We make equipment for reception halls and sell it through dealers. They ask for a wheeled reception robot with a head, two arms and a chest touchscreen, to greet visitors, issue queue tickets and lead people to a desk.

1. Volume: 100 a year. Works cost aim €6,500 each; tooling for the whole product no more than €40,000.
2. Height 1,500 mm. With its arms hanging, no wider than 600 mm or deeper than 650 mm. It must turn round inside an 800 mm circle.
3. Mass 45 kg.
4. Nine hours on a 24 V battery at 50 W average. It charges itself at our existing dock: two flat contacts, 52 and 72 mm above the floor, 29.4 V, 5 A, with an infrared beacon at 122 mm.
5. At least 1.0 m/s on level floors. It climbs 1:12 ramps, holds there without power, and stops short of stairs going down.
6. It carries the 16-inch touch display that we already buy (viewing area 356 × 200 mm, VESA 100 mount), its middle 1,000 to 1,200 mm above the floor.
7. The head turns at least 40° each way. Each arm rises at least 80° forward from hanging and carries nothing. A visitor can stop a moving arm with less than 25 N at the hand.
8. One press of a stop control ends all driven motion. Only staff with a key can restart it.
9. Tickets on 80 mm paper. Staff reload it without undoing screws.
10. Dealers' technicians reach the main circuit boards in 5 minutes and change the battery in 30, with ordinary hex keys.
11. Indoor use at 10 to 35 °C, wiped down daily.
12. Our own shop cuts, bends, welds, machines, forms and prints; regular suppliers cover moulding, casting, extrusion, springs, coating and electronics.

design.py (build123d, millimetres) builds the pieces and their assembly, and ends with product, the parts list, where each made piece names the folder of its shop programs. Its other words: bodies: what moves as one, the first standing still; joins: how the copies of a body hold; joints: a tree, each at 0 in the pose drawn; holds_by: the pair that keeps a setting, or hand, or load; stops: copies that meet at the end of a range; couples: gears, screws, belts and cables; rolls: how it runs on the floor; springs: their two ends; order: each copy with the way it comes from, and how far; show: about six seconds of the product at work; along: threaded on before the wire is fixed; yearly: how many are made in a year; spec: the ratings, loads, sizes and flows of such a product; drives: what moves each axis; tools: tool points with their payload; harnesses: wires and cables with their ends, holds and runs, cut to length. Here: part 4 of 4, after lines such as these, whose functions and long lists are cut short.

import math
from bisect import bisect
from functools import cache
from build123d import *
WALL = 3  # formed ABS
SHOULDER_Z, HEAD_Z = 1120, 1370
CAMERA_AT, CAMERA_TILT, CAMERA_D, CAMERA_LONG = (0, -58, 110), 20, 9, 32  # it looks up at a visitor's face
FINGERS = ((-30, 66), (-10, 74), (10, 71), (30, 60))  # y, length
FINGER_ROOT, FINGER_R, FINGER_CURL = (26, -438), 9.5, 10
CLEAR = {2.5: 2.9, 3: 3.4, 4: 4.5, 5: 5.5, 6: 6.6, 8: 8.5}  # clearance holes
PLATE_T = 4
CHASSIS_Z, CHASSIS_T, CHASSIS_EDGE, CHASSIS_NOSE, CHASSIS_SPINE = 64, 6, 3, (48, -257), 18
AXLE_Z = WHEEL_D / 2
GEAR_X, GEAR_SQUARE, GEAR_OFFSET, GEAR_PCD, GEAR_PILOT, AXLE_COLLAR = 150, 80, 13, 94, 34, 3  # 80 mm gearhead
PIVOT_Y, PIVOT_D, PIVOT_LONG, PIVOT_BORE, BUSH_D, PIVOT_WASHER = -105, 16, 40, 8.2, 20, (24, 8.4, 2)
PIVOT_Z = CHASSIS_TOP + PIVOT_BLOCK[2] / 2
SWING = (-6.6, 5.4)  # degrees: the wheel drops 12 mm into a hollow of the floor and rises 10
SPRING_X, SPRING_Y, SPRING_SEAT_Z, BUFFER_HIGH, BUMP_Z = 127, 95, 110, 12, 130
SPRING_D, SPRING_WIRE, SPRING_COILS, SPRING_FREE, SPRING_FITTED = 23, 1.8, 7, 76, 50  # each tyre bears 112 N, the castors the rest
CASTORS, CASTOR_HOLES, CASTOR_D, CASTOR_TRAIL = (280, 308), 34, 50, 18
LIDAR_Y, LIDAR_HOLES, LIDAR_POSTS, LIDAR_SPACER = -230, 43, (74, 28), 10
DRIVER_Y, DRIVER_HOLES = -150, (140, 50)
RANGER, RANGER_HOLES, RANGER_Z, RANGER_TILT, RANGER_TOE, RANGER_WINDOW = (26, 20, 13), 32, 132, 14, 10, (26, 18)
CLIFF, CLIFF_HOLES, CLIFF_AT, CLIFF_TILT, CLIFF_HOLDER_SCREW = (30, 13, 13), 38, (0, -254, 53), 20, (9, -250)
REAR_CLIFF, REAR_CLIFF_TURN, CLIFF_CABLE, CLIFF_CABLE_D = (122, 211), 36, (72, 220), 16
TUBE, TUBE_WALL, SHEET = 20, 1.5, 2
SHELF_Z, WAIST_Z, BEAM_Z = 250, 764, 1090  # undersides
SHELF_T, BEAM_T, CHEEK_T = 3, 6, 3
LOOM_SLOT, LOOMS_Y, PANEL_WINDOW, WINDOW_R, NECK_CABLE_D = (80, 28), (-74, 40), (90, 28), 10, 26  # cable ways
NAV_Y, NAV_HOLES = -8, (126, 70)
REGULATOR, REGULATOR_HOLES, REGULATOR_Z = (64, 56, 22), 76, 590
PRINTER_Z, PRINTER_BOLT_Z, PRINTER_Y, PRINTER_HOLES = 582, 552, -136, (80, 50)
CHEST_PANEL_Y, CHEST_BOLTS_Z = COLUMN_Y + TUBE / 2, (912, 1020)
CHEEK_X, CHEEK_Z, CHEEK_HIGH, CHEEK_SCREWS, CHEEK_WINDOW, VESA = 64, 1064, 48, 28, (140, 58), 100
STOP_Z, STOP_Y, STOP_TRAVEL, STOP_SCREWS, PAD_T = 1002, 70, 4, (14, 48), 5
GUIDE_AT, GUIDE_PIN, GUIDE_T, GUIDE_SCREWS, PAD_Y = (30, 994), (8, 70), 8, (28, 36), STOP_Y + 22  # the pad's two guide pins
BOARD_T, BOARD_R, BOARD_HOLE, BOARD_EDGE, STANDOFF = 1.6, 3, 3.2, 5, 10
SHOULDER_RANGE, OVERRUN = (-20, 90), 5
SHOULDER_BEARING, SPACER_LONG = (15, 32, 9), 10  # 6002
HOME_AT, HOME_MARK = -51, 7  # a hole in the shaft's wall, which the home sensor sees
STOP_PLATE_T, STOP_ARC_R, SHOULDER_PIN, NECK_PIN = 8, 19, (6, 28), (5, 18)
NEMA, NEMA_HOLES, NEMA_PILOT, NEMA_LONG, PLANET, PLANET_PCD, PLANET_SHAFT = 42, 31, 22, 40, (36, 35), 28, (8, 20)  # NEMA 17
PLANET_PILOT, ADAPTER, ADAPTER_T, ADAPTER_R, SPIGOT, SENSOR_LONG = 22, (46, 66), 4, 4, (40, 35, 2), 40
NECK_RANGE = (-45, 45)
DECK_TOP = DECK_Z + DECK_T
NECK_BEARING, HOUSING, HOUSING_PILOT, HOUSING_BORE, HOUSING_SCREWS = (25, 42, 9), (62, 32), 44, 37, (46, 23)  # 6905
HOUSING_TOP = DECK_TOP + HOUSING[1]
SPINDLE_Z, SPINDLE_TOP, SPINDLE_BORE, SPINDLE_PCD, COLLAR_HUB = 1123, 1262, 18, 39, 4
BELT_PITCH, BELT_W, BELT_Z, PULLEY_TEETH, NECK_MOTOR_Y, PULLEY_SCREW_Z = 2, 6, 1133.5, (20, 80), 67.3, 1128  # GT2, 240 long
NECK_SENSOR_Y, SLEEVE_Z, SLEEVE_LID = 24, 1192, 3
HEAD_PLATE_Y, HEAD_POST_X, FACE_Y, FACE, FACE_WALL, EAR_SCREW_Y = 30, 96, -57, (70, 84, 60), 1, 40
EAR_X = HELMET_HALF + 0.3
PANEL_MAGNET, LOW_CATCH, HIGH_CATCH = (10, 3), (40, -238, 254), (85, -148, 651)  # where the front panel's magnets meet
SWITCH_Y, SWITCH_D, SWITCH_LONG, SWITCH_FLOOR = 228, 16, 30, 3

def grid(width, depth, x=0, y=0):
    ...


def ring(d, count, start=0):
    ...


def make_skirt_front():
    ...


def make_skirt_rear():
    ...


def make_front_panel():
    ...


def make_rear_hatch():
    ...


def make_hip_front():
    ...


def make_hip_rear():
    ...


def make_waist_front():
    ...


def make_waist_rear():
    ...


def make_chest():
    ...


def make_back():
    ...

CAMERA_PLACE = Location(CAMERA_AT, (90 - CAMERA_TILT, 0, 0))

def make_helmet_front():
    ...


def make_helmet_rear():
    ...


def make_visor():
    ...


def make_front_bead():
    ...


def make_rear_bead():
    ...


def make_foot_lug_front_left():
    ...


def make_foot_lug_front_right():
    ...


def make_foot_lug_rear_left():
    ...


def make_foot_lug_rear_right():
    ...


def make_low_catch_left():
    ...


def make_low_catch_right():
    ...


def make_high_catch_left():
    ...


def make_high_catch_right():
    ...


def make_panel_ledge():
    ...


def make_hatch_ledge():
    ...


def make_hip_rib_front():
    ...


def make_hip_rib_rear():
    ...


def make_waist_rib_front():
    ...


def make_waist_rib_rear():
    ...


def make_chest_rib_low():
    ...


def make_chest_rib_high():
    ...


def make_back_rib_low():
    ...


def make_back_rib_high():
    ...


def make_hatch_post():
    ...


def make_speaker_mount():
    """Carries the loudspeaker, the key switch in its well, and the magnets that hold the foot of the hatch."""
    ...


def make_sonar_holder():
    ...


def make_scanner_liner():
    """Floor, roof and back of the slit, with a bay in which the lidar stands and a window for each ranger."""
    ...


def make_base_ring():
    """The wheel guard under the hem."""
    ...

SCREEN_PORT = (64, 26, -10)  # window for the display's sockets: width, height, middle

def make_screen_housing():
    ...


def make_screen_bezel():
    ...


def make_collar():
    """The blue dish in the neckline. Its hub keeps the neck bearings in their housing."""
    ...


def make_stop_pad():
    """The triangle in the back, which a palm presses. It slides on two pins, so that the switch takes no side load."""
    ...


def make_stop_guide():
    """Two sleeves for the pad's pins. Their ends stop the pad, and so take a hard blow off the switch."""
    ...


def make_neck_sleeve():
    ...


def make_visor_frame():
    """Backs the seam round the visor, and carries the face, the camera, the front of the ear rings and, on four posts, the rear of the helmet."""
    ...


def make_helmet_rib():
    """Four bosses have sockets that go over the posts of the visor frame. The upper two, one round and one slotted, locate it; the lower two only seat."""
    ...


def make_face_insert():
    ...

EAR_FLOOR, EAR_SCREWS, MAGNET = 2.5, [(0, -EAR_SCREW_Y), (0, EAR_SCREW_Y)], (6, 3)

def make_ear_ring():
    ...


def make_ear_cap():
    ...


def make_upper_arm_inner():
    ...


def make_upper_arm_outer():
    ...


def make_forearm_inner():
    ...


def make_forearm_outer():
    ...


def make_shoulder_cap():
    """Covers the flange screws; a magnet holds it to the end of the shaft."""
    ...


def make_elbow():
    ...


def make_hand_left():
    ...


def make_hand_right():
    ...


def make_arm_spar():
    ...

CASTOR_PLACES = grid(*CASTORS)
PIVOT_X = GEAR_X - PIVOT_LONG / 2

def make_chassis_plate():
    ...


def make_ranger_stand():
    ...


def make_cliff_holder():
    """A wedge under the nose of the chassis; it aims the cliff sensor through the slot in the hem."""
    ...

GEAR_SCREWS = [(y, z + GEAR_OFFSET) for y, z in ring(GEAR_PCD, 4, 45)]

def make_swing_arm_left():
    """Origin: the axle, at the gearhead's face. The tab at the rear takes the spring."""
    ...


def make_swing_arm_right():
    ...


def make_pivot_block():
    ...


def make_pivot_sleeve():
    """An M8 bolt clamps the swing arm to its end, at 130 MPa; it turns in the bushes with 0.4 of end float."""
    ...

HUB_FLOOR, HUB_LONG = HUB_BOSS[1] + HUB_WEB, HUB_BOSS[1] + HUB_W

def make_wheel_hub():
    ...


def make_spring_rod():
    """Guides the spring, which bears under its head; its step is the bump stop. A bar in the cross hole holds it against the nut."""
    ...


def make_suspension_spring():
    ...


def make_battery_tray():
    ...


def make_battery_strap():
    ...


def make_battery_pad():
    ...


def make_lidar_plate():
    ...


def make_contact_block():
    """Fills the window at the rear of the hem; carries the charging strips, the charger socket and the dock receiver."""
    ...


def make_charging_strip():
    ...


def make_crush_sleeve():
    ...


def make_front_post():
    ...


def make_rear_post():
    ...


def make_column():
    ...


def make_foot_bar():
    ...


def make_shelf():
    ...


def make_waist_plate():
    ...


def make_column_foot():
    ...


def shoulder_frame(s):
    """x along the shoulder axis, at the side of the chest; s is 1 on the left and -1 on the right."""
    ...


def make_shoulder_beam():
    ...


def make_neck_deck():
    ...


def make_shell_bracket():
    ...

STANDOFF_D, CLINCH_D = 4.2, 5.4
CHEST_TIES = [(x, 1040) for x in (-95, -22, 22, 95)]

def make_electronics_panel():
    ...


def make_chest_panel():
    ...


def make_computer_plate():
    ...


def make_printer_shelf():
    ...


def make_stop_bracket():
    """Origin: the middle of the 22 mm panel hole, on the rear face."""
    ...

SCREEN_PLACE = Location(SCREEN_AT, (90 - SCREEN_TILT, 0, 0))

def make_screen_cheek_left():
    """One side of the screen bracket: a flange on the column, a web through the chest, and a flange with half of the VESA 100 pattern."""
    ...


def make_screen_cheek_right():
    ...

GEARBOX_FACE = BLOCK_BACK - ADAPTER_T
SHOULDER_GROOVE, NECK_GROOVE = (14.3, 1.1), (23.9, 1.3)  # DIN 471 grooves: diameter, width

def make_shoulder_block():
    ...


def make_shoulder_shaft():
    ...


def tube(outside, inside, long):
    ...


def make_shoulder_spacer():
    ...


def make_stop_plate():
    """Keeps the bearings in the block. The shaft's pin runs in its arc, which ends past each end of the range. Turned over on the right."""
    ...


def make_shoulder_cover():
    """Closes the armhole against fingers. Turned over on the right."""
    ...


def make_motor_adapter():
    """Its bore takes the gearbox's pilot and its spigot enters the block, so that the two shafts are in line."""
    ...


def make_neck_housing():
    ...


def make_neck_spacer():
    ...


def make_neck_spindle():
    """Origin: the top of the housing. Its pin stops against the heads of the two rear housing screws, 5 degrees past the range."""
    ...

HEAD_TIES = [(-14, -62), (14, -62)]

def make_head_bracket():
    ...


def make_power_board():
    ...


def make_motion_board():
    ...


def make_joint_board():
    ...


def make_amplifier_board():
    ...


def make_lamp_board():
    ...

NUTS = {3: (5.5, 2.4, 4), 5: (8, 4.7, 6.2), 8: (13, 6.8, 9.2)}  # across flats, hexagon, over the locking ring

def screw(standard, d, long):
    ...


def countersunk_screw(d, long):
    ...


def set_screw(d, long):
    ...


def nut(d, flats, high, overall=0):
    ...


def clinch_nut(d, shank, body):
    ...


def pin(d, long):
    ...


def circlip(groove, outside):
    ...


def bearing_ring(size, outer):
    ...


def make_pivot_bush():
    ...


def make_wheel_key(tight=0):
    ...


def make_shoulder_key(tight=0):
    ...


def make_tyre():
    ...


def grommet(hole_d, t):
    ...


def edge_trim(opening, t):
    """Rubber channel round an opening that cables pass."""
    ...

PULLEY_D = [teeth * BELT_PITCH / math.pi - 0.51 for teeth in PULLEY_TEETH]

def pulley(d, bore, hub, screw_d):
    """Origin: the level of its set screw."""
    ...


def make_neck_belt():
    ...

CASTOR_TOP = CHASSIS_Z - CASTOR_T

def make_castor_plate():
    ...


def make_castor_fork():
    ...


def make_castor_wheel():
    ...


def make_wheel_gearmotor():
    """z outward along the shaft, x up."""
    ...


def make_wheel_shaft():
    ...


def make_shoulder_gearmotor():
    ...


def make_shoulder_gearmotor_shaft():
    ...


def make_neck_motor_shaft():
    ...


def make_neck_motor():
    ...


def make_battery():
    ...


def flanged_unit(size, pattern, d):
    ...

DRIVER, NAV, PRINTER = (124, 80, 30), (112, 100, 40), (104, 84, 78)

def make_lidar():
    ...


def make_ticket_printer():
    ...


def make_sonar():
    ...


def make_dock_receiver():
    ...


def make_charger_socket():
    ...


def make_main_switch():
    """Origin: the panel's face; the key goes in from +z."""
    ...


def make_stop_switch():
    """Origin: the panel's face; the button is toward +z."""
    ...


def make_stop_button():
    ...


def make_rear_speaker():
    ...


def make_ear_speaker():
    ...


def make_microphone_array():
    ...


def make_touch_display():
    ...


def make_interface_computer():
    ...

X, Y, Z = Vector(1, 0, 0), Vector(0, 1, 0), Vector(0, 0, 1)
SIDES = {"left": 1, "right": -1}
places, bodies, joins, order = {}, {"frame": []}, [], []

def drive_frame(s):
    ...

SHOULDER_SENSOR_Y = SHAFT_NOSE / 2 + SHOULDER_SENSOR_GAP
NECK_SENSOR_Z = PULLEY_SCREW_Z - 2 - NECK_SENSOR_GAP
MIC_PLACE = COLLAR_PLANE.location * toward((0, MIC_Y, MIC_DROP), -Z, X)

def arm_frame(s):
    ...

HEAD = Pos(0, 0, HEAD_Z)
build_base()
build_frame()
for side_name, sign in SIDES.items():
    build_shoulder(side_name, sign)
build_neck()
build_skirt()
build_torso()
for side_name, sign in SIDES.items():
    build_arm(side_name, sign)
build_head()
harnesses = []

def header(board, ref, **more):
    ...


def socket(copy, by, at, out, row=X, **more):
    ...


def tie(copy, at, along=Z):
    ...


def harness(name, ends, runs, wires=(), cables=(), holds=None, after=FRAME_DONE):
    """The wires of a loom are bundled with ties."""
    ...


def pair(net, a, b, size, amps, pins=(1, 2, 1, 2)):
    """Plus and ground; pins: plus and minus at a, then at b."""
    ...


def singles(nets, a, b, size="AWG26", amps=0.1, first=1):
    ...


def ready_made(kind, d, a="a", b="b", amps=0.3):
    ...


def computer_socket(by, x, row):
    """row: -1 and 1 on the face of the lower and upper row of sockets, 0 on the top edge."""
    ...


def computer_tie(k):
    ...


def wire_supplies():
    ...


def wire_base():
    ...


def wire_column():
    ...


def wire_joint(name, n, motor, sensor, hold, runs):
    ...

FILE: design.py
def wire_chest():
    for k, (side, s) in enumerate(SIDES.items(), 1):
        drive = Plane(drive_frame(s))
        wire_joint(f"{side.title()} shoulder loom", 2 - s,
                   socket(f"Shoulder gearmotor-{k}", "JST PH 4", drive.from_local_coords((0, NEMA / 2 + 6, GEARBOX_FACE - PLANET[1] - NEMA_LONG + 5)), drive.y_dir, drive.z_dir),
                   socket(f"Home sensor-{k}", "lead", drive.from_local_coords((0, SHOULDER_SENSOR_Y + SENSOR_LONG, HOME_AT)), drive.y_dir, drive.z_dir),
                   tie("Chest panel-1", (s * CHEST_TIES[-1][0], CHEST_PANEL_Y + SHEET + 3, CHEST_TIES[-1][1])),
                   [["board", 110, (s * 60, 22, 990), "t"], ["t", 160, (s * 75, 48, 1085), (s * 52, 45, 1115), "motor"], ["t", 140, (s * 104, 45, 1080), (s * 116, 68, 1105), "sensor"]])
    wire_joint("Neck loom", 2, socket("Neck motor-1", "JST PH 4", (NEMA / 2 + 6, NECK_MOTOR_Y, DECK_TOP + NEMA_LONG - 5), X, Y), socket("Home sensor-3", "lead", (0, NECK_SENSOR_Y, NECK_SENSOR_Z - SENSOR_LONG), -Z),
               tie("Chest panel-1", (CHEST_TIES[1][0], CHEST_PANEL_Y + SHEET + 3, CHEST_TIES[1][1])),
               [["board", 95, (-16, 20, 990), "t"], ["t", 235, (20, 40, 1060), (48, 72, 1100), (48, 70, 1165), "motor"], ["t", 65, (-10, 14, 1062), "sensor"]])
    microphones, screen = Plane(MIC_PLACE), Plane(SCREEN_PLACE)
    harness("Microphone cable", {"a": computer_socket("JST PH 4", 14, 0), "b": socket("Microphone array-1", "JST PH 4", microphones.from_local_coords((30, 0, 7)), microphones.z_dir)},
            [["a", 45, "t", 145, (16, -50, 1090), "b"]], cables=[ready_made("USB cable", 3)], holds={"t": computer_tie(0)})
    for name, x, plug, long, content in (("Display supply", -22, "JST XH 2", 210, {"wires": pair("+12V", "a", "b", "AWG22", 1)}), ("HDMI cable", 0, "HDMI", 155, {"cables": [ready_made("HDMI slim cable", 3.6, amps=0.1)]}),
                                             ("Touch cable", 22, "JST PH 4", 210, {"cables": [ready_made("USB cable", 3, amps=0.1)]})):
        harness(name, {"a": computer_socket(plug, x, 1), "b": socket("Touch display-1", plug, screen.from_local_coords((x, SCREEN_PORT[2], WALL)), -screen.z_dir)},
                [["a", long, (x, -120, 1025), "b"]], **content)


def wire_head():
    camera = Plane(HEAD * CAMERA_PLACE)
    harness("Head loom", {"amplifier": header("Amplifier", "J3", keyed="label"), "lamp": header("Lamp", "J1", after="Lamp board-1"), "usb": computer_socket("JST PH 4", 33, 0),
                          "camera": socket("Camera-1", "JST SH 4", camera.from_local_coords((0, 0, -CAMERA_LONG)), -camera.z_dir)},
            [["amplifier", 240, (52, -62, 900), (70, -56, 965), (46, -58, 1014), "column"], ["usb", 45, "column"], ["column", 305, (2, -2, BEAM_Z + 8), (0, 0, SPINDLE_Z + 10), (0, 0, SPINDLE_TOP), "head"],
             ["head", 65, (8, 0, 1328), "lamp"], ["head", 235, (20, 0, 1360), (14, 8, 1430), "camera"]],
            singles(("EAR+", "EAR-", "+12V_HEAD>+12V", "LAMP"), "amplifier", "lamp", "AWG26 silicone", 0.5), [ready_made("USB robot cable", 2.8, "usb", "camera")],
            {"column": computer_tie(1), "head": {**tie("Head bracket-1", (HEAD_TIES[1][0], HEAD_PLATE_Y - 3, HEAD_Z + HEAD_TIES[1][1])), "after": "Lamp board-1"}})
    for k, (side, s) in enumerate(SIDES.items(), 1):
        harness(f"{side.title()} ear lead", {"a": header("Lamp", f"J{k + 1}", keyed="length"), "b": socket(f"Ear speaker-{k}", "JST PH 2", (s * (EAR_X - 7.3), 0, HEAD_Z - 10), -Z, Y, keyed="length")},
                [["a", 165, (s * 55, -5, 1335), (s * 92, 0, 1325), "b"]], singles(("EAR+", "EAR_MID") if s > 0 else ("EAR_MID", "EAR-"), "a", "b", amps=0.5), after="Lamp board-1")


wire_supplies()
wire_base()
wire_column()
wire_chest()
wire_head()


def placed(name, piece):
    return [place * piece for place in places[name]]


if __name__ == "__main__":
    assembly = Compound(children=[
        *placed("Chassis plate", make_chassis_plate()),  # Chassis plate
        *placed("Base ring", make_base_ring()),  # Base ring
        *placed("Screw M4x8", screw("ISO7380", 4, 8)),  # Screw M4x8
        *placed("Pivot block", make_pivot_block()),  # Pivot block
        *placed("Pivot bush", make_pivot_bush()),  # Pivot bush
        *placed("Pivot sleeve", make_pivot_sleeve()),  # Pivot sleeve
        *placed("Pivot washer", tube(*PIVOT_WASHER)),  # Pivot washer
        *placed("Cap screw M8x60", screw("ISO4762", 8, 60)),  # Cap screw M8x60
        *placed("Swing arm left", make_swing_arm_left()),  # Swing arm left
        *placed("Wheel gearmotor", make_wheel_gearmotor()),  # Wheel gearmotor
        *placed("Wheel shaft", make_wheel_shaft()),  # Wheel shaft
        *placed("Screw M6x16", screw("ISO7380", 6, 16)),  # Screw M6x16
        *placed("Wheel key", make_wheel_key()),  # Wheel key
        *placed("Wheel hub", make_wheel_hub()),  # Wheel hub
        *placed("Tyre", make_tyre()),  # Tyre
        *placed("Wheel washer", tube(22, CLEAR[6], 2)),  # Wheel washer
        *placed("Droop buffer", tube(20, 12.2, BUFFER_HIGH)),  # Droop buffer
        *placed("Countersunk screw M5x16", countersunk_screw(5, 16)),  # Countersunk screw M5x16
        *placed("Suspension spring", make_suspension_spring()),  # Suspension spring
        *placed("Spring rod", make_spring_rod()),  # Spring rod
        *placed("Lock nut M8", nut(8, *NUTS[8])),  # Lock nut M8
        *placed("Swing arm right", make_swing_arm_right()),  # Swing arm right
        *placed("Castor plate", make_castor_plate()),  # Castor plate
        *placed("Castor fork", make_castor_fork()),  # Castor fork
        *placed("Castor wheel", make_castor_wheel()),  # Castor wheel
        *placed("Screw M5x8", screw("ISO7380", 5, 8)),  # Screw M5x8
        *placed("Cliff sensor", flanged_unit(CLIFF, (CLIFF_HOLES, 0), 3)),  # Cliff sensor
        *placed("Screw M3x6", screw("ISO7380", 3, 6)),  # Screw M3x6
        *placed("Cliff holder", make_cliff_holder()),  # Cliff holder
        *placed("Chassis grommet", grommet(CLIFF_CABLE_D, CHASSIS_T)),  # Chassis grommet
        *placed("Ranger stand", make_ranger_stand()),  # Ranger stand
        *placed("Floor ranger", flanged_unit(RANGER, (RANGER_HOLES, 0), 2.5)),  # Floor ranger
        *placed("Shell bracket", make_shell_bracket()),  # Shell bracket
        *placed("Lidar plate", make_lidar_plate()),  # Lidar plate
        *placed("Lidar", make_lidar()),  # Lidar
        *placed("Screw M2.5x6", screw("ISO7380", 2.5, 6)),  # Screw M2.5x6
        *placed("Lidar spacer", tube(8, 4.3, LIDAR_SPACER)),  # Lidar spacer
        *placed("Screw M4x16", screw("ISO7380", 4, 16)),  # Screw M4x16
        *placed("Wheel driver", flanged_unit(DRIVER, DRIVER_HOLES, 4)),  # Wheel driver
        *placed("Screw M4x6", screw("ISO7380", 4, 6)),  # Screw M4x6
        *placed("Contact block", make_contact_block()),  # Contact block
        *placed("Charging strip", make_charging_strip()),  # Charging strip
        *placed("Countersunk screw M3x16", countersunk_screw(3, 16)),  # Countersunk screw M3x16
        *placed("Nut M3", nut(3, *NUTS[3][:2])),  # Nut M3
        *placed("Lock nut M3", nut(3, *NUTS[3])),  # Lock nut M3
        *placed("Charger socket", make_charger_socket()),  # Charger socket
        *placed("Thin nut M8", nut(8, 13, 4)),  # Thin nut M8
        *placed("Dock receiver", make_dock_receiver()),  # Dock receiver
        *placed("Tapping screw 2.9x9.5", screw("TAPPING", 2.9, 9.5)),  # Tapping screw 2.9x9.5
        *placed("Screw M4x12", screw("ISO7380", 4, 12)),  # Screw M4x12
        *placed("Shelf", make_shelf()),  # Shelf
        *placed("Front post", make_front_post()),  # Front post
        *placed("Rear post", make_rear_post()),  # Rear post
        *placed("Foot bar", make_foot_bar()),  # Foot bar
        *placed("Waist plate", make_waist_plate()),  # Waist plate
        *placed("Screw M6x10", screw("ISO7380", 6, 10)),  # Screw M6x10
        *placed("Waist edge trim", edge_trim(LOOM_SLOT, PLATE_T)),  # Waist edge trim
        *placed("Battery tray", make_battery_tray()),  # Battery tray
        *placed("Battery", make_battery()),  # Battery
        *placed("Battery strap", make_battery_strap()),  # Battery strap
        *placed("Battery pad", make_battery_pad()),  # Battery pad
        *placed("Navigation computer", flanged_unit(NAV, NAV_HOLES, 3)),  # Navigation computer
        *placed("Printer shelf", make_printer_shelf()),  # Printer shelf
        *placed("Ticket printer", make_ticket_printer()),  # Ticket printer
        *placed("Screw M3x8", screw("ISO7380", 3, 8)),  # Screw M3x8
        *placed("Crush sleeve", make_crush_sleeve()),  # Crush sleeve
        *placed("Screw M5x30", screw("ISO7380", 5, 30)),  # Screw M5x30
        *placed("Lock nut M5", nut(5, *NUTS[5])),  # Lock nut M5
        *placed("Electronics panel", make_electronics_panel()),  # Electronics panel
        *placed("Panel edge trim", edge_trim(PANEL_WINDOW, SHEET)),  # Panel edge trim
        *placed("Clinch nut M4", clinch_nut(4, CLINCH_D, 7.9)),  # Clinch nut M4
        *placed("Standoff", tube(STANDOFF_D, 3, STANDOFF)),  # Standoff
        *placed("Power board", make_power_board()),  # Power board
        *placed("Motion board", make_motion_board()),  # Motion board
        *placed("Printer regulator", flanged_unit(REGULATOR, (REGULATOR_HOLES, 0), 4)),  # Printer regulator
        *placed("Column foot", make_column_foot()),  # Column foot
        *placed("Column", make_column()),  # Column
        *placed("Shoulder beam", make_shoulder_beam()),  # Shoulder beam
        *placed("Screw M5x16", screw("ISO7380", 5, 16)),  # Screw M5x16
        *placed("Neck grommet", grommet(NECK_CABLE_D, BEAM_T)),  # Neck grommet
        *placed("Chest panel", make_chest_panel()),  # Chest panel
        *placed("Screw M5x35", screw("ISO7380", 5, 35)),  # Screw M5x35
        *placed("Computer plate", make_computer_plate()),  # Computer plate
        *placed("Joint board", make_joint_board()),  # Joint board
        *placed("Interface computer", make_interface_computer()),  # Interface computer
        *placed("Amplifier board", make_amplifier_board()),  # Amplifier board
        *placed("Shoulder block", make_shoulder_block()),  # Shoulder block
        *placed("Shoulder bearing outer ring", bearing_ring(SHOULDER_BEARING, outer=True)),  # Shoulder bearing outer ring
        *placed("Shoulder bearing inner ring", bearing_ring(SHOULDER_BEARING, outer=False)),  # Shoulder bearing inner ring
        *placed("Shoulder spacer", make_shoulder_spacer()),  # Shoulder spacer
        *placed("Stop plate", make_stop_plate()),  # Stop plate
        *placed("Shoulder cover", make_shoulder_cover()),  # Shoulder cover
        *placed("Screw M4x20", screw("ISO7380", 4, 20)),  # Screw M4x20
        *placed("Shoulder shaft", make_shoulder_shaft()),  # Shoulder shaft
        *placed("Shoulder stop pin", pin(*SHOULDER_PIN)),  # Shoulder stop pin
        *placed("Shoulder circlip", circlip(SHOULDER_GROOVE, 19.5)),  # Shoulder circlip
        *placed("Motor adapter", make_motor_adapter()),  # Motor adapter
        *placed("Shoulder gearmotor", make_shoulder_gearmotor()),  # Shoulder gearmotor
        *placed("Shoulder gearmotor shaft", make_shoulder_gearmotor_shaft()),  # Shoulder gearmotor shaft
        *placed("Shoulder key", make_shoulder_key()),  # Shoulder key
        *placed("Home sensor", pin(8, SENSOR_LONG)),  # Home sensor
        *placed("Stop bracket", make_stop_bracket()),  # Stop bracket
        *placed("Stop switch", make_stop_switch()),  # Stop switch
        *placed("Stop button", make_stop_button()),  # Stop button
        *placed("Stop switch nut", nut(22, 26, 4)),  # Stop switch nut
        *placed("Stop guide", make_stop_guide()),  # Stop guide
        *placed("Neck deck", make_neck_deck()),  # Neck deck
        *placed("Neck motor", make_neck_motor()),  # Neck motor
        *placed("Neck motor shaft", make_neck_motor_shaft()),  # Neck motor shaft
        *placed("Neck housing", make_neck_housing()),  # Neck housing
        *placed("Neck bearing outer ring", bearing_ring(NECK_BEARING, outer=True)),  # Neck bearing outer ring
        *placed("Neck bearing inner ring", bearing_ring(NECK_BEARING, outer=False)),  # Neck bearing inner ring
        *placed("Neck spacer", make_neck_spacer()),  # Neck spacer
        *placed("Collar", make_collar()),  # Collar
        *placed("Microphone array", make_microphone_array()),  # Microphone array
        *placed("Tapping screw 2.2x6.5", screw("TAPPING", 2.2, 6.5)),  # Tapping screw 2.2x6.5
        *placed("Cap screw M4x40", screw("ISO4762", 4, 40)),  # Cap screw M4x40
        *placed("Neck spindle", make_neck_spindle()),  # Neck spindle
        *placed("Neck stop pin", pin(*NECK_PIN)),  # Neck stop pin
        *placed("Neck circlip", circlip(NECK_GROOVE, 30)),  # Neck circlip
        *placed("Neck pulley", pulley(PULLEY_D[1], NECK_BEARING[0], 36, 4)),  # Neck pulley
        *placed("Set screw M4x16", set_screw(4, 16)),  # Set screw M4x16
        *placed("Motor pulley", pulley(PULLEY_D[0], 5, 16, 3)),  # Motor pulley
        *placed("Set screw M3x6", set_screw(3, 6)),  # Set screw M3x6
        *placed("Neck belt", make_neck_belt()),  # Neck belt
        *placed("Cap screw M5x60", screw("ISO4762", 5, 60)),  # Cap screw M5x60
        *placed("Skirt front", make_skirt_front()),  # Skirt front
        *placed("Foot lug front left", make_foot_lug_front_left()),  # Foot lug front left
        *placed("Foot lug front right", make_foot_lug_front_right()),  # Foot lug front right
        *placed("Scanner liner", make_scanner_liner()),  # Scanner liner
        *placed("Panel ledge", make_panel_ledge()),  # Panel ledge
        *placed("Hip rib front", make_hip_rib_front()),  # Hip rib front
        *placed("Panel magnet", pin(*PANEL_MAGNET)),  # Panel magnet
        *placed("Hip front", make_hip_front()),  # Hip front
        *placed("Waist rib front", make_waist_rib_front()),  # Waist rib front
        *placed("Waist front", make_waist_front()),  # Waist front
        *placed("Front bead", make_front_bead()),  # Front bead
        *placed("Tapping screw 3.9x13", screw("TAPPING", 3.9, 13)),  # Tapping screw 3.9x13
        *placed("Front panel", make_front_panel()),  # Front panel
        *placed("Low catch left", make_low_catch_left()),  # Low catch left
        *placed("Low catch right", make_low_catch_right()),  # Low catch right
        *placed("High catch left", make_high_catch_left()),  # High catch left
        *placed("High catch right", make_high_catch_right()),  # High catch right
        *placed("Sonar holder", make_sonar_holder()),  # Sonar holder
        *placed("Sonar", make_sonar()),  # Sonar
        *placed("Skirt rear", make_skirt_rear()),  # Skirt rear
        *placed("Foot lug rear left", make_foot_lug_rear_left()),  # Foot lug rear left
        *placed("Foot lug rear right", make_foot_lug_rear_right()),  # Foot lug rear right
        *placed("Hatch ledge", make_hatch_ledge()),  # Hatch ledge
        *placed("Hip rib rear", make_hip_rib_rear()),  # Hip rib rear
        *placed("Hip rear", make_hip_rear()),  # Hip rear
        *placed("Waist rib rear", make_waist_rib_rear()),  # Waist rib rear
        *placed("Waist rear", make_waist_rear()),  # Waist rear
        *placed("Rear bead", make_rear_bead()),  # Rear bead
        *placed("Rear hatch", make_rear_hatch()),  # Rear hatch
        *placed("Speaker mount", make_speaker_mount()),  # Speaker mount
        *placed("Hatch post", make_hatch_post()),  # Hatch post
        *placed("Main switch", make_main_switch()),  # Main switch
        *placed("Main switch nut", nut(SWITCH_D, 19, 3)),  # Main switch nut
        *placed("Rear speaker", make_rear_speaker()),  # Rear speaker
        *placed("Chest", make_chest()),  # Chest
        *placed("Chest rib low", make_chest_rib_low()),  # Chest rib low
        *placed("Chest rib high", make_chest_rib_high()),  # Chest rib high
        *placed("Screen housing", make_screen_housing()),  # Screen housing
        *placed("Touch display", make_touch_display()),  # Touch display
        *placed("Screen cheek left", make_screen_cheek_left()),  # Screen cheek left
        *placed("Clinch nut M5", clinch_nut(5, 6.4, 8.7)),  # Clinch nut M5
        *placed("Screen cheek right", make_screen_cheek_right()),  # Screen cheek right
        *placed("Screen bezel", make_screen_bezel()),  # Screen bezel
        *placed("Back", make_back()),  # Back
        *placed("Back rib low", make_back_rib_low()),  # Back rib low
        *placed("Back rib high", make_back_rib_high()),  # Back rib high
        *placed("Stop pad", make_stop_pad()),  # Stop pad
        *placed("Guide pin", pin(*GUIDE_PIN)),  # Guide pin
        *placed("Arm spar", make_arm_spar()),  # Arm spar
        *placed("Elbow", make_elbow()),  # Elbow
        *placed("Hand left", make_hand_left()),  # Hand left
        *placed("Tapping screw 2.9x13", screw("TAPPING", 2.9, 13)),  # Tapping screw 2.9x13
        *placed("Upper arm outer", make_upper_arm_outer()),  # Upper arm outer
        *placed("Forearm outer", make_forearm_outer()),  # Forearm outer
        *placed("Forearm inner", make_forearm_inner()),  # Forearm inner
        *placed("Upper arm inner", make_upper_arm_inner()),  # Upper arm inner
        *placed("Tapping screw 2.9x16", screw("TAPPING", 2.9, 16)),  # Tapping screw 2.9x16
        *placed("Screw M5x12", screw("ISO7380", 5, 12)),  # Screw M5x12
        *placed("Shoulder cap", make_shoulder_cap()),  # Shoulder cap
        *placed("Magnet", pin(*MAGNET)),  # Magnet
        *placed("Hand right", make_hand_right()),  # Hand right
        *placed("Neck sleeve", make_neck_sleeve()),  # Neck sleeve
        *placed("Head bracket", make_head_bracket()),  # Head bracket
        *placed("Lamp board", make_lamp_board()),  # Lamp board
        *placed("Visor frame", make_visor_frame()),  # Visor frame
        *placed("Face insert", make_face_insert()),  # Face insert
        *placed("Helmet front", make_helmet_front()),  # Helmet front
        *placed("Visor", make_visor()),  # Visor
        *placed("Camera", pin(CAMERA_D, CAMERA_LONG)),  # Camera
        *placed("Helmet rear", make_helmet_rear()),  # Helmet rear
        *placed("Helmet rib", make_helmet_rib()),  # Helmet rib
        *placed("Ear ring", make_ear_ring()),  # Ear ring
        *placed("Ear speaker", make_ear_speaker()),  # Ear speaker
        *placed("Ear cap", make_ear_cap()),  # Ear cap
    ])

WHITE, BLUE, FRAME_GREY = "#f3f3f1", "#1489cf", "#4a4d52 paint"
MADE = [("ABS", f"{WHITE} plastic", "Skirt front, Skirt rear, Front panel, Rear hatch, Hip front, Hip rear, Chest, Back, Helmet front, Helmet rear, Shoulder cover"),
        ("ABS", f"{BLUE} plastic", "Waist front, Waist rear"),
        ("ABS", "black plastic", "Screen housing, Screen bezel"),
        ("ABS", "dark grey plastic", "Base ring"),
        ("PC", "clear", "Visor"),
        ("PETG", "#e3a58c plastic", "Face insert"),
        ("PA12", f"{WHITE} paint", "Upper arm inner, Upper arm outer, Forearm inner, Forearm outer, Shoulder cap, Elbow, Hand left, Hand right, Ear cap, Neck sleeve"),
        ("PA12", f"{BLUE} paint", "Collar, Ear ring"),
        ("PA12", "#ddd6bf paint", "Stop pad"),
        ("PA12", "#2b2826 plastic", "Visor frame, Sonar holder, Speaker mount, Cliff holder, Ranger stand, Stop guide"),
        ("PA12", "#b4b4b6 plastic", "Contact block"),
        ("PA12", "white plastic", "Foot lug front left, Foot lug front right, Foot lug rear left, Foot lug rear right, Panel ledge, Hatch ledge, Hip rib front, Hip rib rear, "
                                  "Low catch left, Low catch right, High catch left, High catch right, "
                                  "Waist rib front, Waist rib rear, Chest rib low, Chest rib high, Back rib low, Back rib high, Hatch post, Scanner liner, Helmet rib"),
        ("mild steel S235", FRAME_GREY, "Chassis plate, Front post, Rear post, Foot bar, Shelf, Waist plate, Column, Column foot, Shoulder beam"),
        ("mild steel S235", "zinc steel", "Swing arm left, Swing arm right, Battery tray, Battery strap, Lidar plate, Shell bracket, Printer shelf, Stop bracket, "
                                          "Stop plate, Neck deck, Crush sleeve"),
        ("mild steel S235", "black paint", "Screen cheek left, Screen cheek right"),
        ("aluminium 5052-H32", "aluminium", "Electronics panel, Chest panel, Computer plate, Head bracket"),
        ("aluminium 6061-T6", "aluminium", "Pivot block, Wheel hub, Shoulder block, Shoulder spacer, Motor adapter, Arm spar, Neck housing, Neck spacer, Neck spindle"),
        ("free-cutting steel 11SMnPb30", "zinc steel", "Spring rod"),
        ("steel C45", "blackened steel", "Shoulder shaft, Pivot sleeve"),
        ("spring steel", "blackened steel", "Suspension spring"),
        ("copper", "copper", "Charging strip"),
        ("foam", "black rubber", "Battery pad"),
        ("FR4", "green plastic", "Power board, Motion board, Joint board, Amplifier board, Lamp board")]
PITCH = {2.5: 0.45, 3: 0.5, 4: 0.7, 5: 0.8, 6: 1, 8: 1.25}


def thread(d, span, points=((0, 0),), male=False, pitch=None):
    return [{"male": male, "d": d, "pitch": pitch or PITCH[d], "from": [x, y, span[0]], "to": [x, y, span[1]]} for x, y in points]


def unit(name, material, finish, grams, **more):
    return {"bought": name, "material": material, "finish": finish, "grams": grams, **more}


CASTOR = "swivel castor 50 mm, polyamide with polyurethane tread, 40 kg"
WHEEL_MOTOR = "brushless gear motor 24 V 60 W 3000 rpm, 80 mm gearbox 20:1, spring-applied brake 0.2 N m, Hall sensors and 1000-line encoder"
SHOULDER_MOTOR = "stepper gear motor NEMA 17 0.4 N m 1.5 A, planetary gearbox 27:1, keyed shaft"
NECK_MOTOR = "stepper motor NEMA 17 0.4 N m 1.5 A"
STOP_SWITCH = "stop switch 22 mm, spring return, 2 NC with positive opening, 30 V 5 A"  # the stop relay keeps the stop until the key resets it
BOUGHT = {
    **{name: {"bought": f"{standard} {name.split()[-1]}"} for start, standard in (("Screw", "ISO7380"), ("Cap screw", "ISO4762"), ("Countersunk screw", "ISO10642"), ("Set screw", "ISO4026"),
                                                                                  ("Tapping screw", "TAPPING"), ("Lock nut", "ISO10511"), ("Nut", "ISO4032"), ("Clinch nut", "CLINCH"))
       for name in places if name.startswith(start + " ")},
    "Thin nut M8": {"bought": "ISO4035 M8x1"},
    "Standoff": {"bought": f"STANDOFF M3x{STANDOFF}"},

    "Magnet": {"bought": "MAGNET 6x3"},
    "Panel magnet": {"bought": "MAGNET 10x3"},
    "Guide pin": {"bought": "ISO2338 8x70"},
    "Shoulder stop pin": unit("hardened dowel pin ISO 8734 6 x 28", "bearing steel 100Cr6", "steel", 6.2),
    "Neck stop pin": unit("hardened dowel pin ISO 8734 5 x 18", "bearing steel 100Cr6", "steel", 2.8),
    "Shoulder bearing outer ring": {"bought": "BEARING 6002"},
    "Shoulder bearing inner ring": {"bought": "BEARING 6002"},
    "Neck bearing outer ring": unit("ball bearing 6905-2RS 25 x 42 x 9", "steel", "steel", 28),
    "Neck bearing inner ring": unit("ball bearing 6905-2RS 25 x 42 x 9", "steel", "steel", 14),
    "Shoulder circlip": unit("circlip DIN 471 15 x 1", "spring steel", "blackened steel", 0.7, flexible=True),
    "Neck circlip": unit("circlip DIN 471 25 x 1.2", "spring steel", "blackened steel", 1.9, flexible=True),
    "Pivot bush": unit("flanged sintered bronze bush 16 x 20 x 14", "sintered bronze", "bronze", 13),
    "Pivot washer": unit("washer ISO 7093 8.4 x 24 x 2", "steel", "zinc steel", 6),
    "Wheel key": unit("parallel key DIN 6885 B 5 x 5 x 16", "steel C45", "steel", 3),
    "Shoulder key": unit("parallel key DIN 6885 B 3 x 3 x 12", "steel C45", "steel", 0.8),
    "Wheel washer": unit("washer DIN 440 6.6 x 22 x 2", "steel", "zinc steel", 5),
    "Lidar spacer": unit("spacer sleeve 8 x 4.3 x 10", "aluminium", "aluminium", 1),
    "Tyre": unit("solid rubber tyre 150 x 30, bore 120", "rubber NR", "black rubber", 220),
    "Droop buffer": unit("rubber buffer ring 20 x 12.2 x 12", "rubber NR", "black rubber", 3),
    "Chassis grommet": unit("rubber grommet 16 x 12, groove 6", "rubber EPDM", "black rubber", 1),
    "Neck grommet": unit("rubber grommet 26 x 22, groove 6", "rubber EPDM", "black rubber", 2),
    "Panel edge trim": unit("rubber edge channel for 2 mm sheet, cut to length", "rubber EPDM", "black rubber", 2),
    "Waist edge trim": unit("rubber edge channel for 4 mm plate, cut to length", "rubber EPDM", "black rubber", 2),
    "Front bead": unit("EPDM sealing cord 6 mm, cut to length, front", "rubber EPDM", f"{BLUE} plastic", 40),
    "Rear bead": unit("EPDM sealing cord 6 mm, cut to length, rear", "rubber EPDM", f"{BLUE} plastic", 43),
    "Neck pulley": unit("timing pulley GT2 80 teeth, bore 25", "aluminium", "aluminium", 50, threads=[{"male": False, "d": 4, "pitch": 0.7, "from": [0, 18, 0], "to": [0, 12.5, 0]}]),
    "Motor pulley": unit("timing pulley GT2 20 teeth, bore 5", "aluminium", "aluminium", 7, threads=[{"male": False, "d": 3, "pitch": 0.5, "from": [0, 8, 0], "to": [0, 2.5, 0]}]),
    "Neck belt": unit("timing belt GT2 240 x 6", "rubber CR", "black rubber", 2),
    "Castor plate": unit(CASTOR, "steel", "zinc steel", 60),
    "Castor fork": unit(CASTOR, "steel", "zinc steel", 55),
    "Castor wheel": unit(CASTOR, "PA6", "grey plastic", 45),
    "Wheel gearmotor": unit(WHEEL_MOTOR, "aluminium", "#23262b paint", 2100, threads=thread(6, (0, -16), [(z, y) for y, z in GEAR_SCREWS])),
    "Wheel shaft": unit(WHEEL_MOTOR, "steel", "steel", 90, threads=thread(6, (AXLE_COLLAR + HUB_FLOOR - 1, AXLE_COLLAR + HUB_FLOOR - 15))),
    "Shoulder gearmotor": unit(SHOULDER_MOTOR, "steel", "#23262b paint", 500, threads=thread(3, (0, -8), ring(PLANET_PCD, 4, 45))),
    "Shoulder gearmotor shaft": unit(SHOULDER_MOTOR, "steel", "steel", 14),
    "Neck motor": unit(NECK_MOTOR, "steel", "#23262b paint", 275, threads=thread(3, (0, -6), grid(NEMA_HOLES, NEMA_HOLES))),
    "Neck motor shaft": unit(NECK_MOTOR, "steel", "steel", 6),
    "Home sensor": unit("inductive proximity sensor M8 x 1, 2 mm, NPN, 10 to 30 V", "stainless steel 304", "steel", 18, threads=thread(8, (0, SENSOR_LONG), male=True, pitch=1)),
    "Battery": unit("lithium-ion battery pack 24 V 25 Ah with protection board and thermistor", "ABS", "#2457a8 plastic", 5600),
    "Wheel driver": unit("two-channel brushless servo driver 24 V 2 x 10 A, two brake outputs with a supply of their own, RS-485", "aluminium", "black paint", 400),
    "Navigation computer": unit("fanless navigation computer 12 V 15 W with inertial sensor and Wi-Fi", "aluminium", "dark grey paint", 650),
    "Interface computer": unit("Android board computer 12 V 8 W with heat sink", "FR4", "#1c5c3a plastic", 130),
    "Touch display": unit("open-frame touch display 16 inch 12 V 12 W, VESA 100", "steel", "#f4f5fa plastic", 1900, threads=thread(4, (0, 10), grid(VESA, VESA))),
    "Lidar": unit("lidar scanner 40 m 5 V 2 W", "ABS", "black plastic", 105, threads=thread(2.5, (0, 6), grid(LIDAR_HOLES, LIDAR_HOLES))),
    "Sonar": unit("ultrasonic range sensor 5 V", "FR4", "#26282c plastic", 10),
    "Cliff sensor": unit("infrared distance sensor 5 V", "ABS", "black plastic", 5),
    "Floor ranger": unit("laser distance sensor 5 V, 2 m, 250 Hz, switching output", "ABS", "black plastic", 8),
    "Dock receiver": unit("infrared docking receiver bar 5 V", "ABS", "black plastic", 30),
    "Camera": unit("USB camera 9 mm barrel 1280 x 720 5 V", "aluminium", "black paint", 8),
    "Microphone array": unit("USB four-microphone array 5 V", "FR4", "#1c5c3a plastic", 8),
    "Rear speaker": unit("loudspeaker 3 inch 4 ohm 6 W", "steel", "black paint", 190),
    "Ear speaker": unit("loudspeaker 40 mm 4 ohm 3 W", "ABS", "black plastic", 25),
    "Ticket printer": unit("thermal kiosk printer 80 mm 24 V", "steel", "#26282c paint", 650, threads=thread(3, (0, 8), grid(*PRINTER_HOLES))),
    "Printer regulator": unit("buck-boost converter, 18 to 36 V in, 24 V 3 A out", "aluminium", "aluminium", 150),
    "Main switch": unit("key switch 16 mm, off, on and spring-return reset, 2 NO, 30 V 1 A", "zinc", "black paint", 22, threads=thread(SWITCH_D, (0, -12), male=True, pitch=1)),
    "Main switch nut": unit("panel nut M16 x 1", "brass", "steel", 3, threads=thread(SWITCH_D, (0, 3), pitch=1)),
    "Charger socket": unit("DC panel socket 5.5 x 2.5, 30 V 5 A", "brass", "black paint", 5, threads=thread(8, (0, -10), male=True, pitch=1)),
    "Stop switch": unit(STOP_SWITCH, "PA6", "black plastic", 30, threads=thread(22, (0, -14), male=True, pitch=1)),
    "Stop button": unit(STOP_SWITCH, "PA6", "#c0281e plastic", 6),
    "Stop switch nut": unit("panel nut M22 x 1", "brass", "steel", 6, threads=thread(22, (0, 4), pitch=1)),
}


def hinge(name, on, moves, at, axis, **more):
    return {"name": name, "type": "hinge", "on": on, "moves": moves, "at": list(at), "axis": list(axis), **more}


product = {
    "name": "Reception robot",
    "yearly": 100,
    "pieces": {**{name: {"folder": name.lower().replace(" ", "_"), "material": material, "finish": finish} for material, finish, names in MADE for name in names.split(", ")}, **BOUGHT},
    "bodies": bodies,
    "joins": joins,
    "joints": [
        *[hinge(f"{side} suspension", "frame", f"{side} swing arm", (s * PIVOT_X, PIVOT_Y, PIVOT_Z), X, range=SWING) for side, s in SIDES.items()],
        *[hinge(f"{side} wheel", f"{side} swing arm", f"{side} wheel", (s * GEAR_X, 0, AXLE_Z), X) for side, s in SIDES.items()],
        *[hinge(f"castor swivel {k}", "frame", f"castor fork {k}", (x, y, CASTOR_TOP - 6), Z) for k, (x, y) in enumerate(CASTOR_PLACES, 1)],
        *[hinge(f"castor wheel {k}", f"castor fork {k}", f"castor wheel {k}", (x, y + CASTOR_TRAIL, CASTOR_D / 2), X) for k, (x, y) in enumerate(CASTOR_PLACES, 1)],
        *[hinge(f"{side} shoulder", "frame", f"{side} arm", shoulder_frame(s).position, -Plane(shoulder_frame(s)).x_dir, range=SHOULDER_RANGE) for side, s in SIDES.items()],
        hinge("neck", "frame", "head", (0, 0, HOUSING_TOP), Z, range=NECK_RANGE),
        hinge("neck rotor", "frame", "neck rotor", (0, NECK_MOTOR_Y, DECK_TOP), Z),
        {"name": "stop", "type": "slide", "on": "frame", "moves": "stop button", "at": [0, STOP_Y, STOP_Z], "axis": [0, -1, 0], "range": [0, STOP_TRAVEL], "holds_by": "hand"}],
    "stops": [*[{"joint": f"{side} suspension", "at": at, "between": [f"Swing arm {side}-1", f"{piece}-{k}"]} for k, side in enumerate(SIDES, 1) for at, piece in zip(SWING, ("Droop buffer", "Spring rod"))],
              {"joint": "stop", "at": STOP_TRAVEL, "between": ["Stop pad-1", "Stop guide-1"]}],
    "springs": [{"copy": f"Suspension spring-{k}", "from": [f"{side} swing arm", [s * SPRING_X, SPRING_Y, SPRING_SEAT_Z]], "to": ["frame", [s * SPRING_X, SPRING_Y, SPRING_SEAT_Z + SPRING_FITTED]]}
                for k, (side, s) in enumerate(SIDES.items(), 1)],
    "couples": [{"follows": "neck rotor", "drive": "neck", "between": ["Motor pulley-1", "Neck pulley-1"], "belt": "Neck belt-1"}],
    "rolls": {"along": [0, -1, 0], "wheels": [*[[f"{side} wheel", f"Tyre-{k}"] for k, side in enumerate(SIDES, 1)], *[[f"castor wheel {k}", f"Castor wheel-{k}"] for k in range(1, 5)]]},
    "drives": [  # each gearbox lies inside its bought gear motor
        *[{"joint": f"{side} wheel", "by": [f"Wheel gearmotor-{k}", f"Wheel shaft-{k}"], "rated": 3, "peak": 6, "speed": 900, "brake": True} for k, side in enumerate(SIDES, 1)],
        *[{"joint": f"{side} shoulder", "by": [f"Shoulder gearmotor-{k}", f"Shoulder gearmotor shaft-{k}"], "rated": 3, "peak": 6, "speed": 45} for k, side in enumerate(SIDES, 1)],
        {"joint": "neck", "by": ["Neck motor-1", "Neck motor shaft-1"], "rated": 1, "peak": 1.1, "speed": 60}],
    "tools": [{"on": f"Hand {side}-1", "at": list((arm_frame(s) * Pos(s * (FINGER_ROOT[0] - FINGER_CURL), FINGERS[1][0], FINGER_ROOT[1] - FINGERS[1][1])).position), "payload_kg": 0} for side, s in SIDES.items()],
    "harnesses": harnesses,
    "order": order,
    "show": [{"move": {"roll": 350}, "seconds": 1.5},
             {"move": {"neck": -35, "right shoulder": 70, "left shoulder": -12}, "seconds": 1.6},
             {"move": {"neck": 40, "right shoulder": 0, "left shoulder": 85}, "seconds": 2.2},
             {"move": {"roll": 800, "neck": 0, "left shoulder": 0}, "seconds": 2}],
    "spec": {"size": [None, None, 1500], "grams": 45000, "volts": 24, "watts": 50, "run_hours": 9},
}
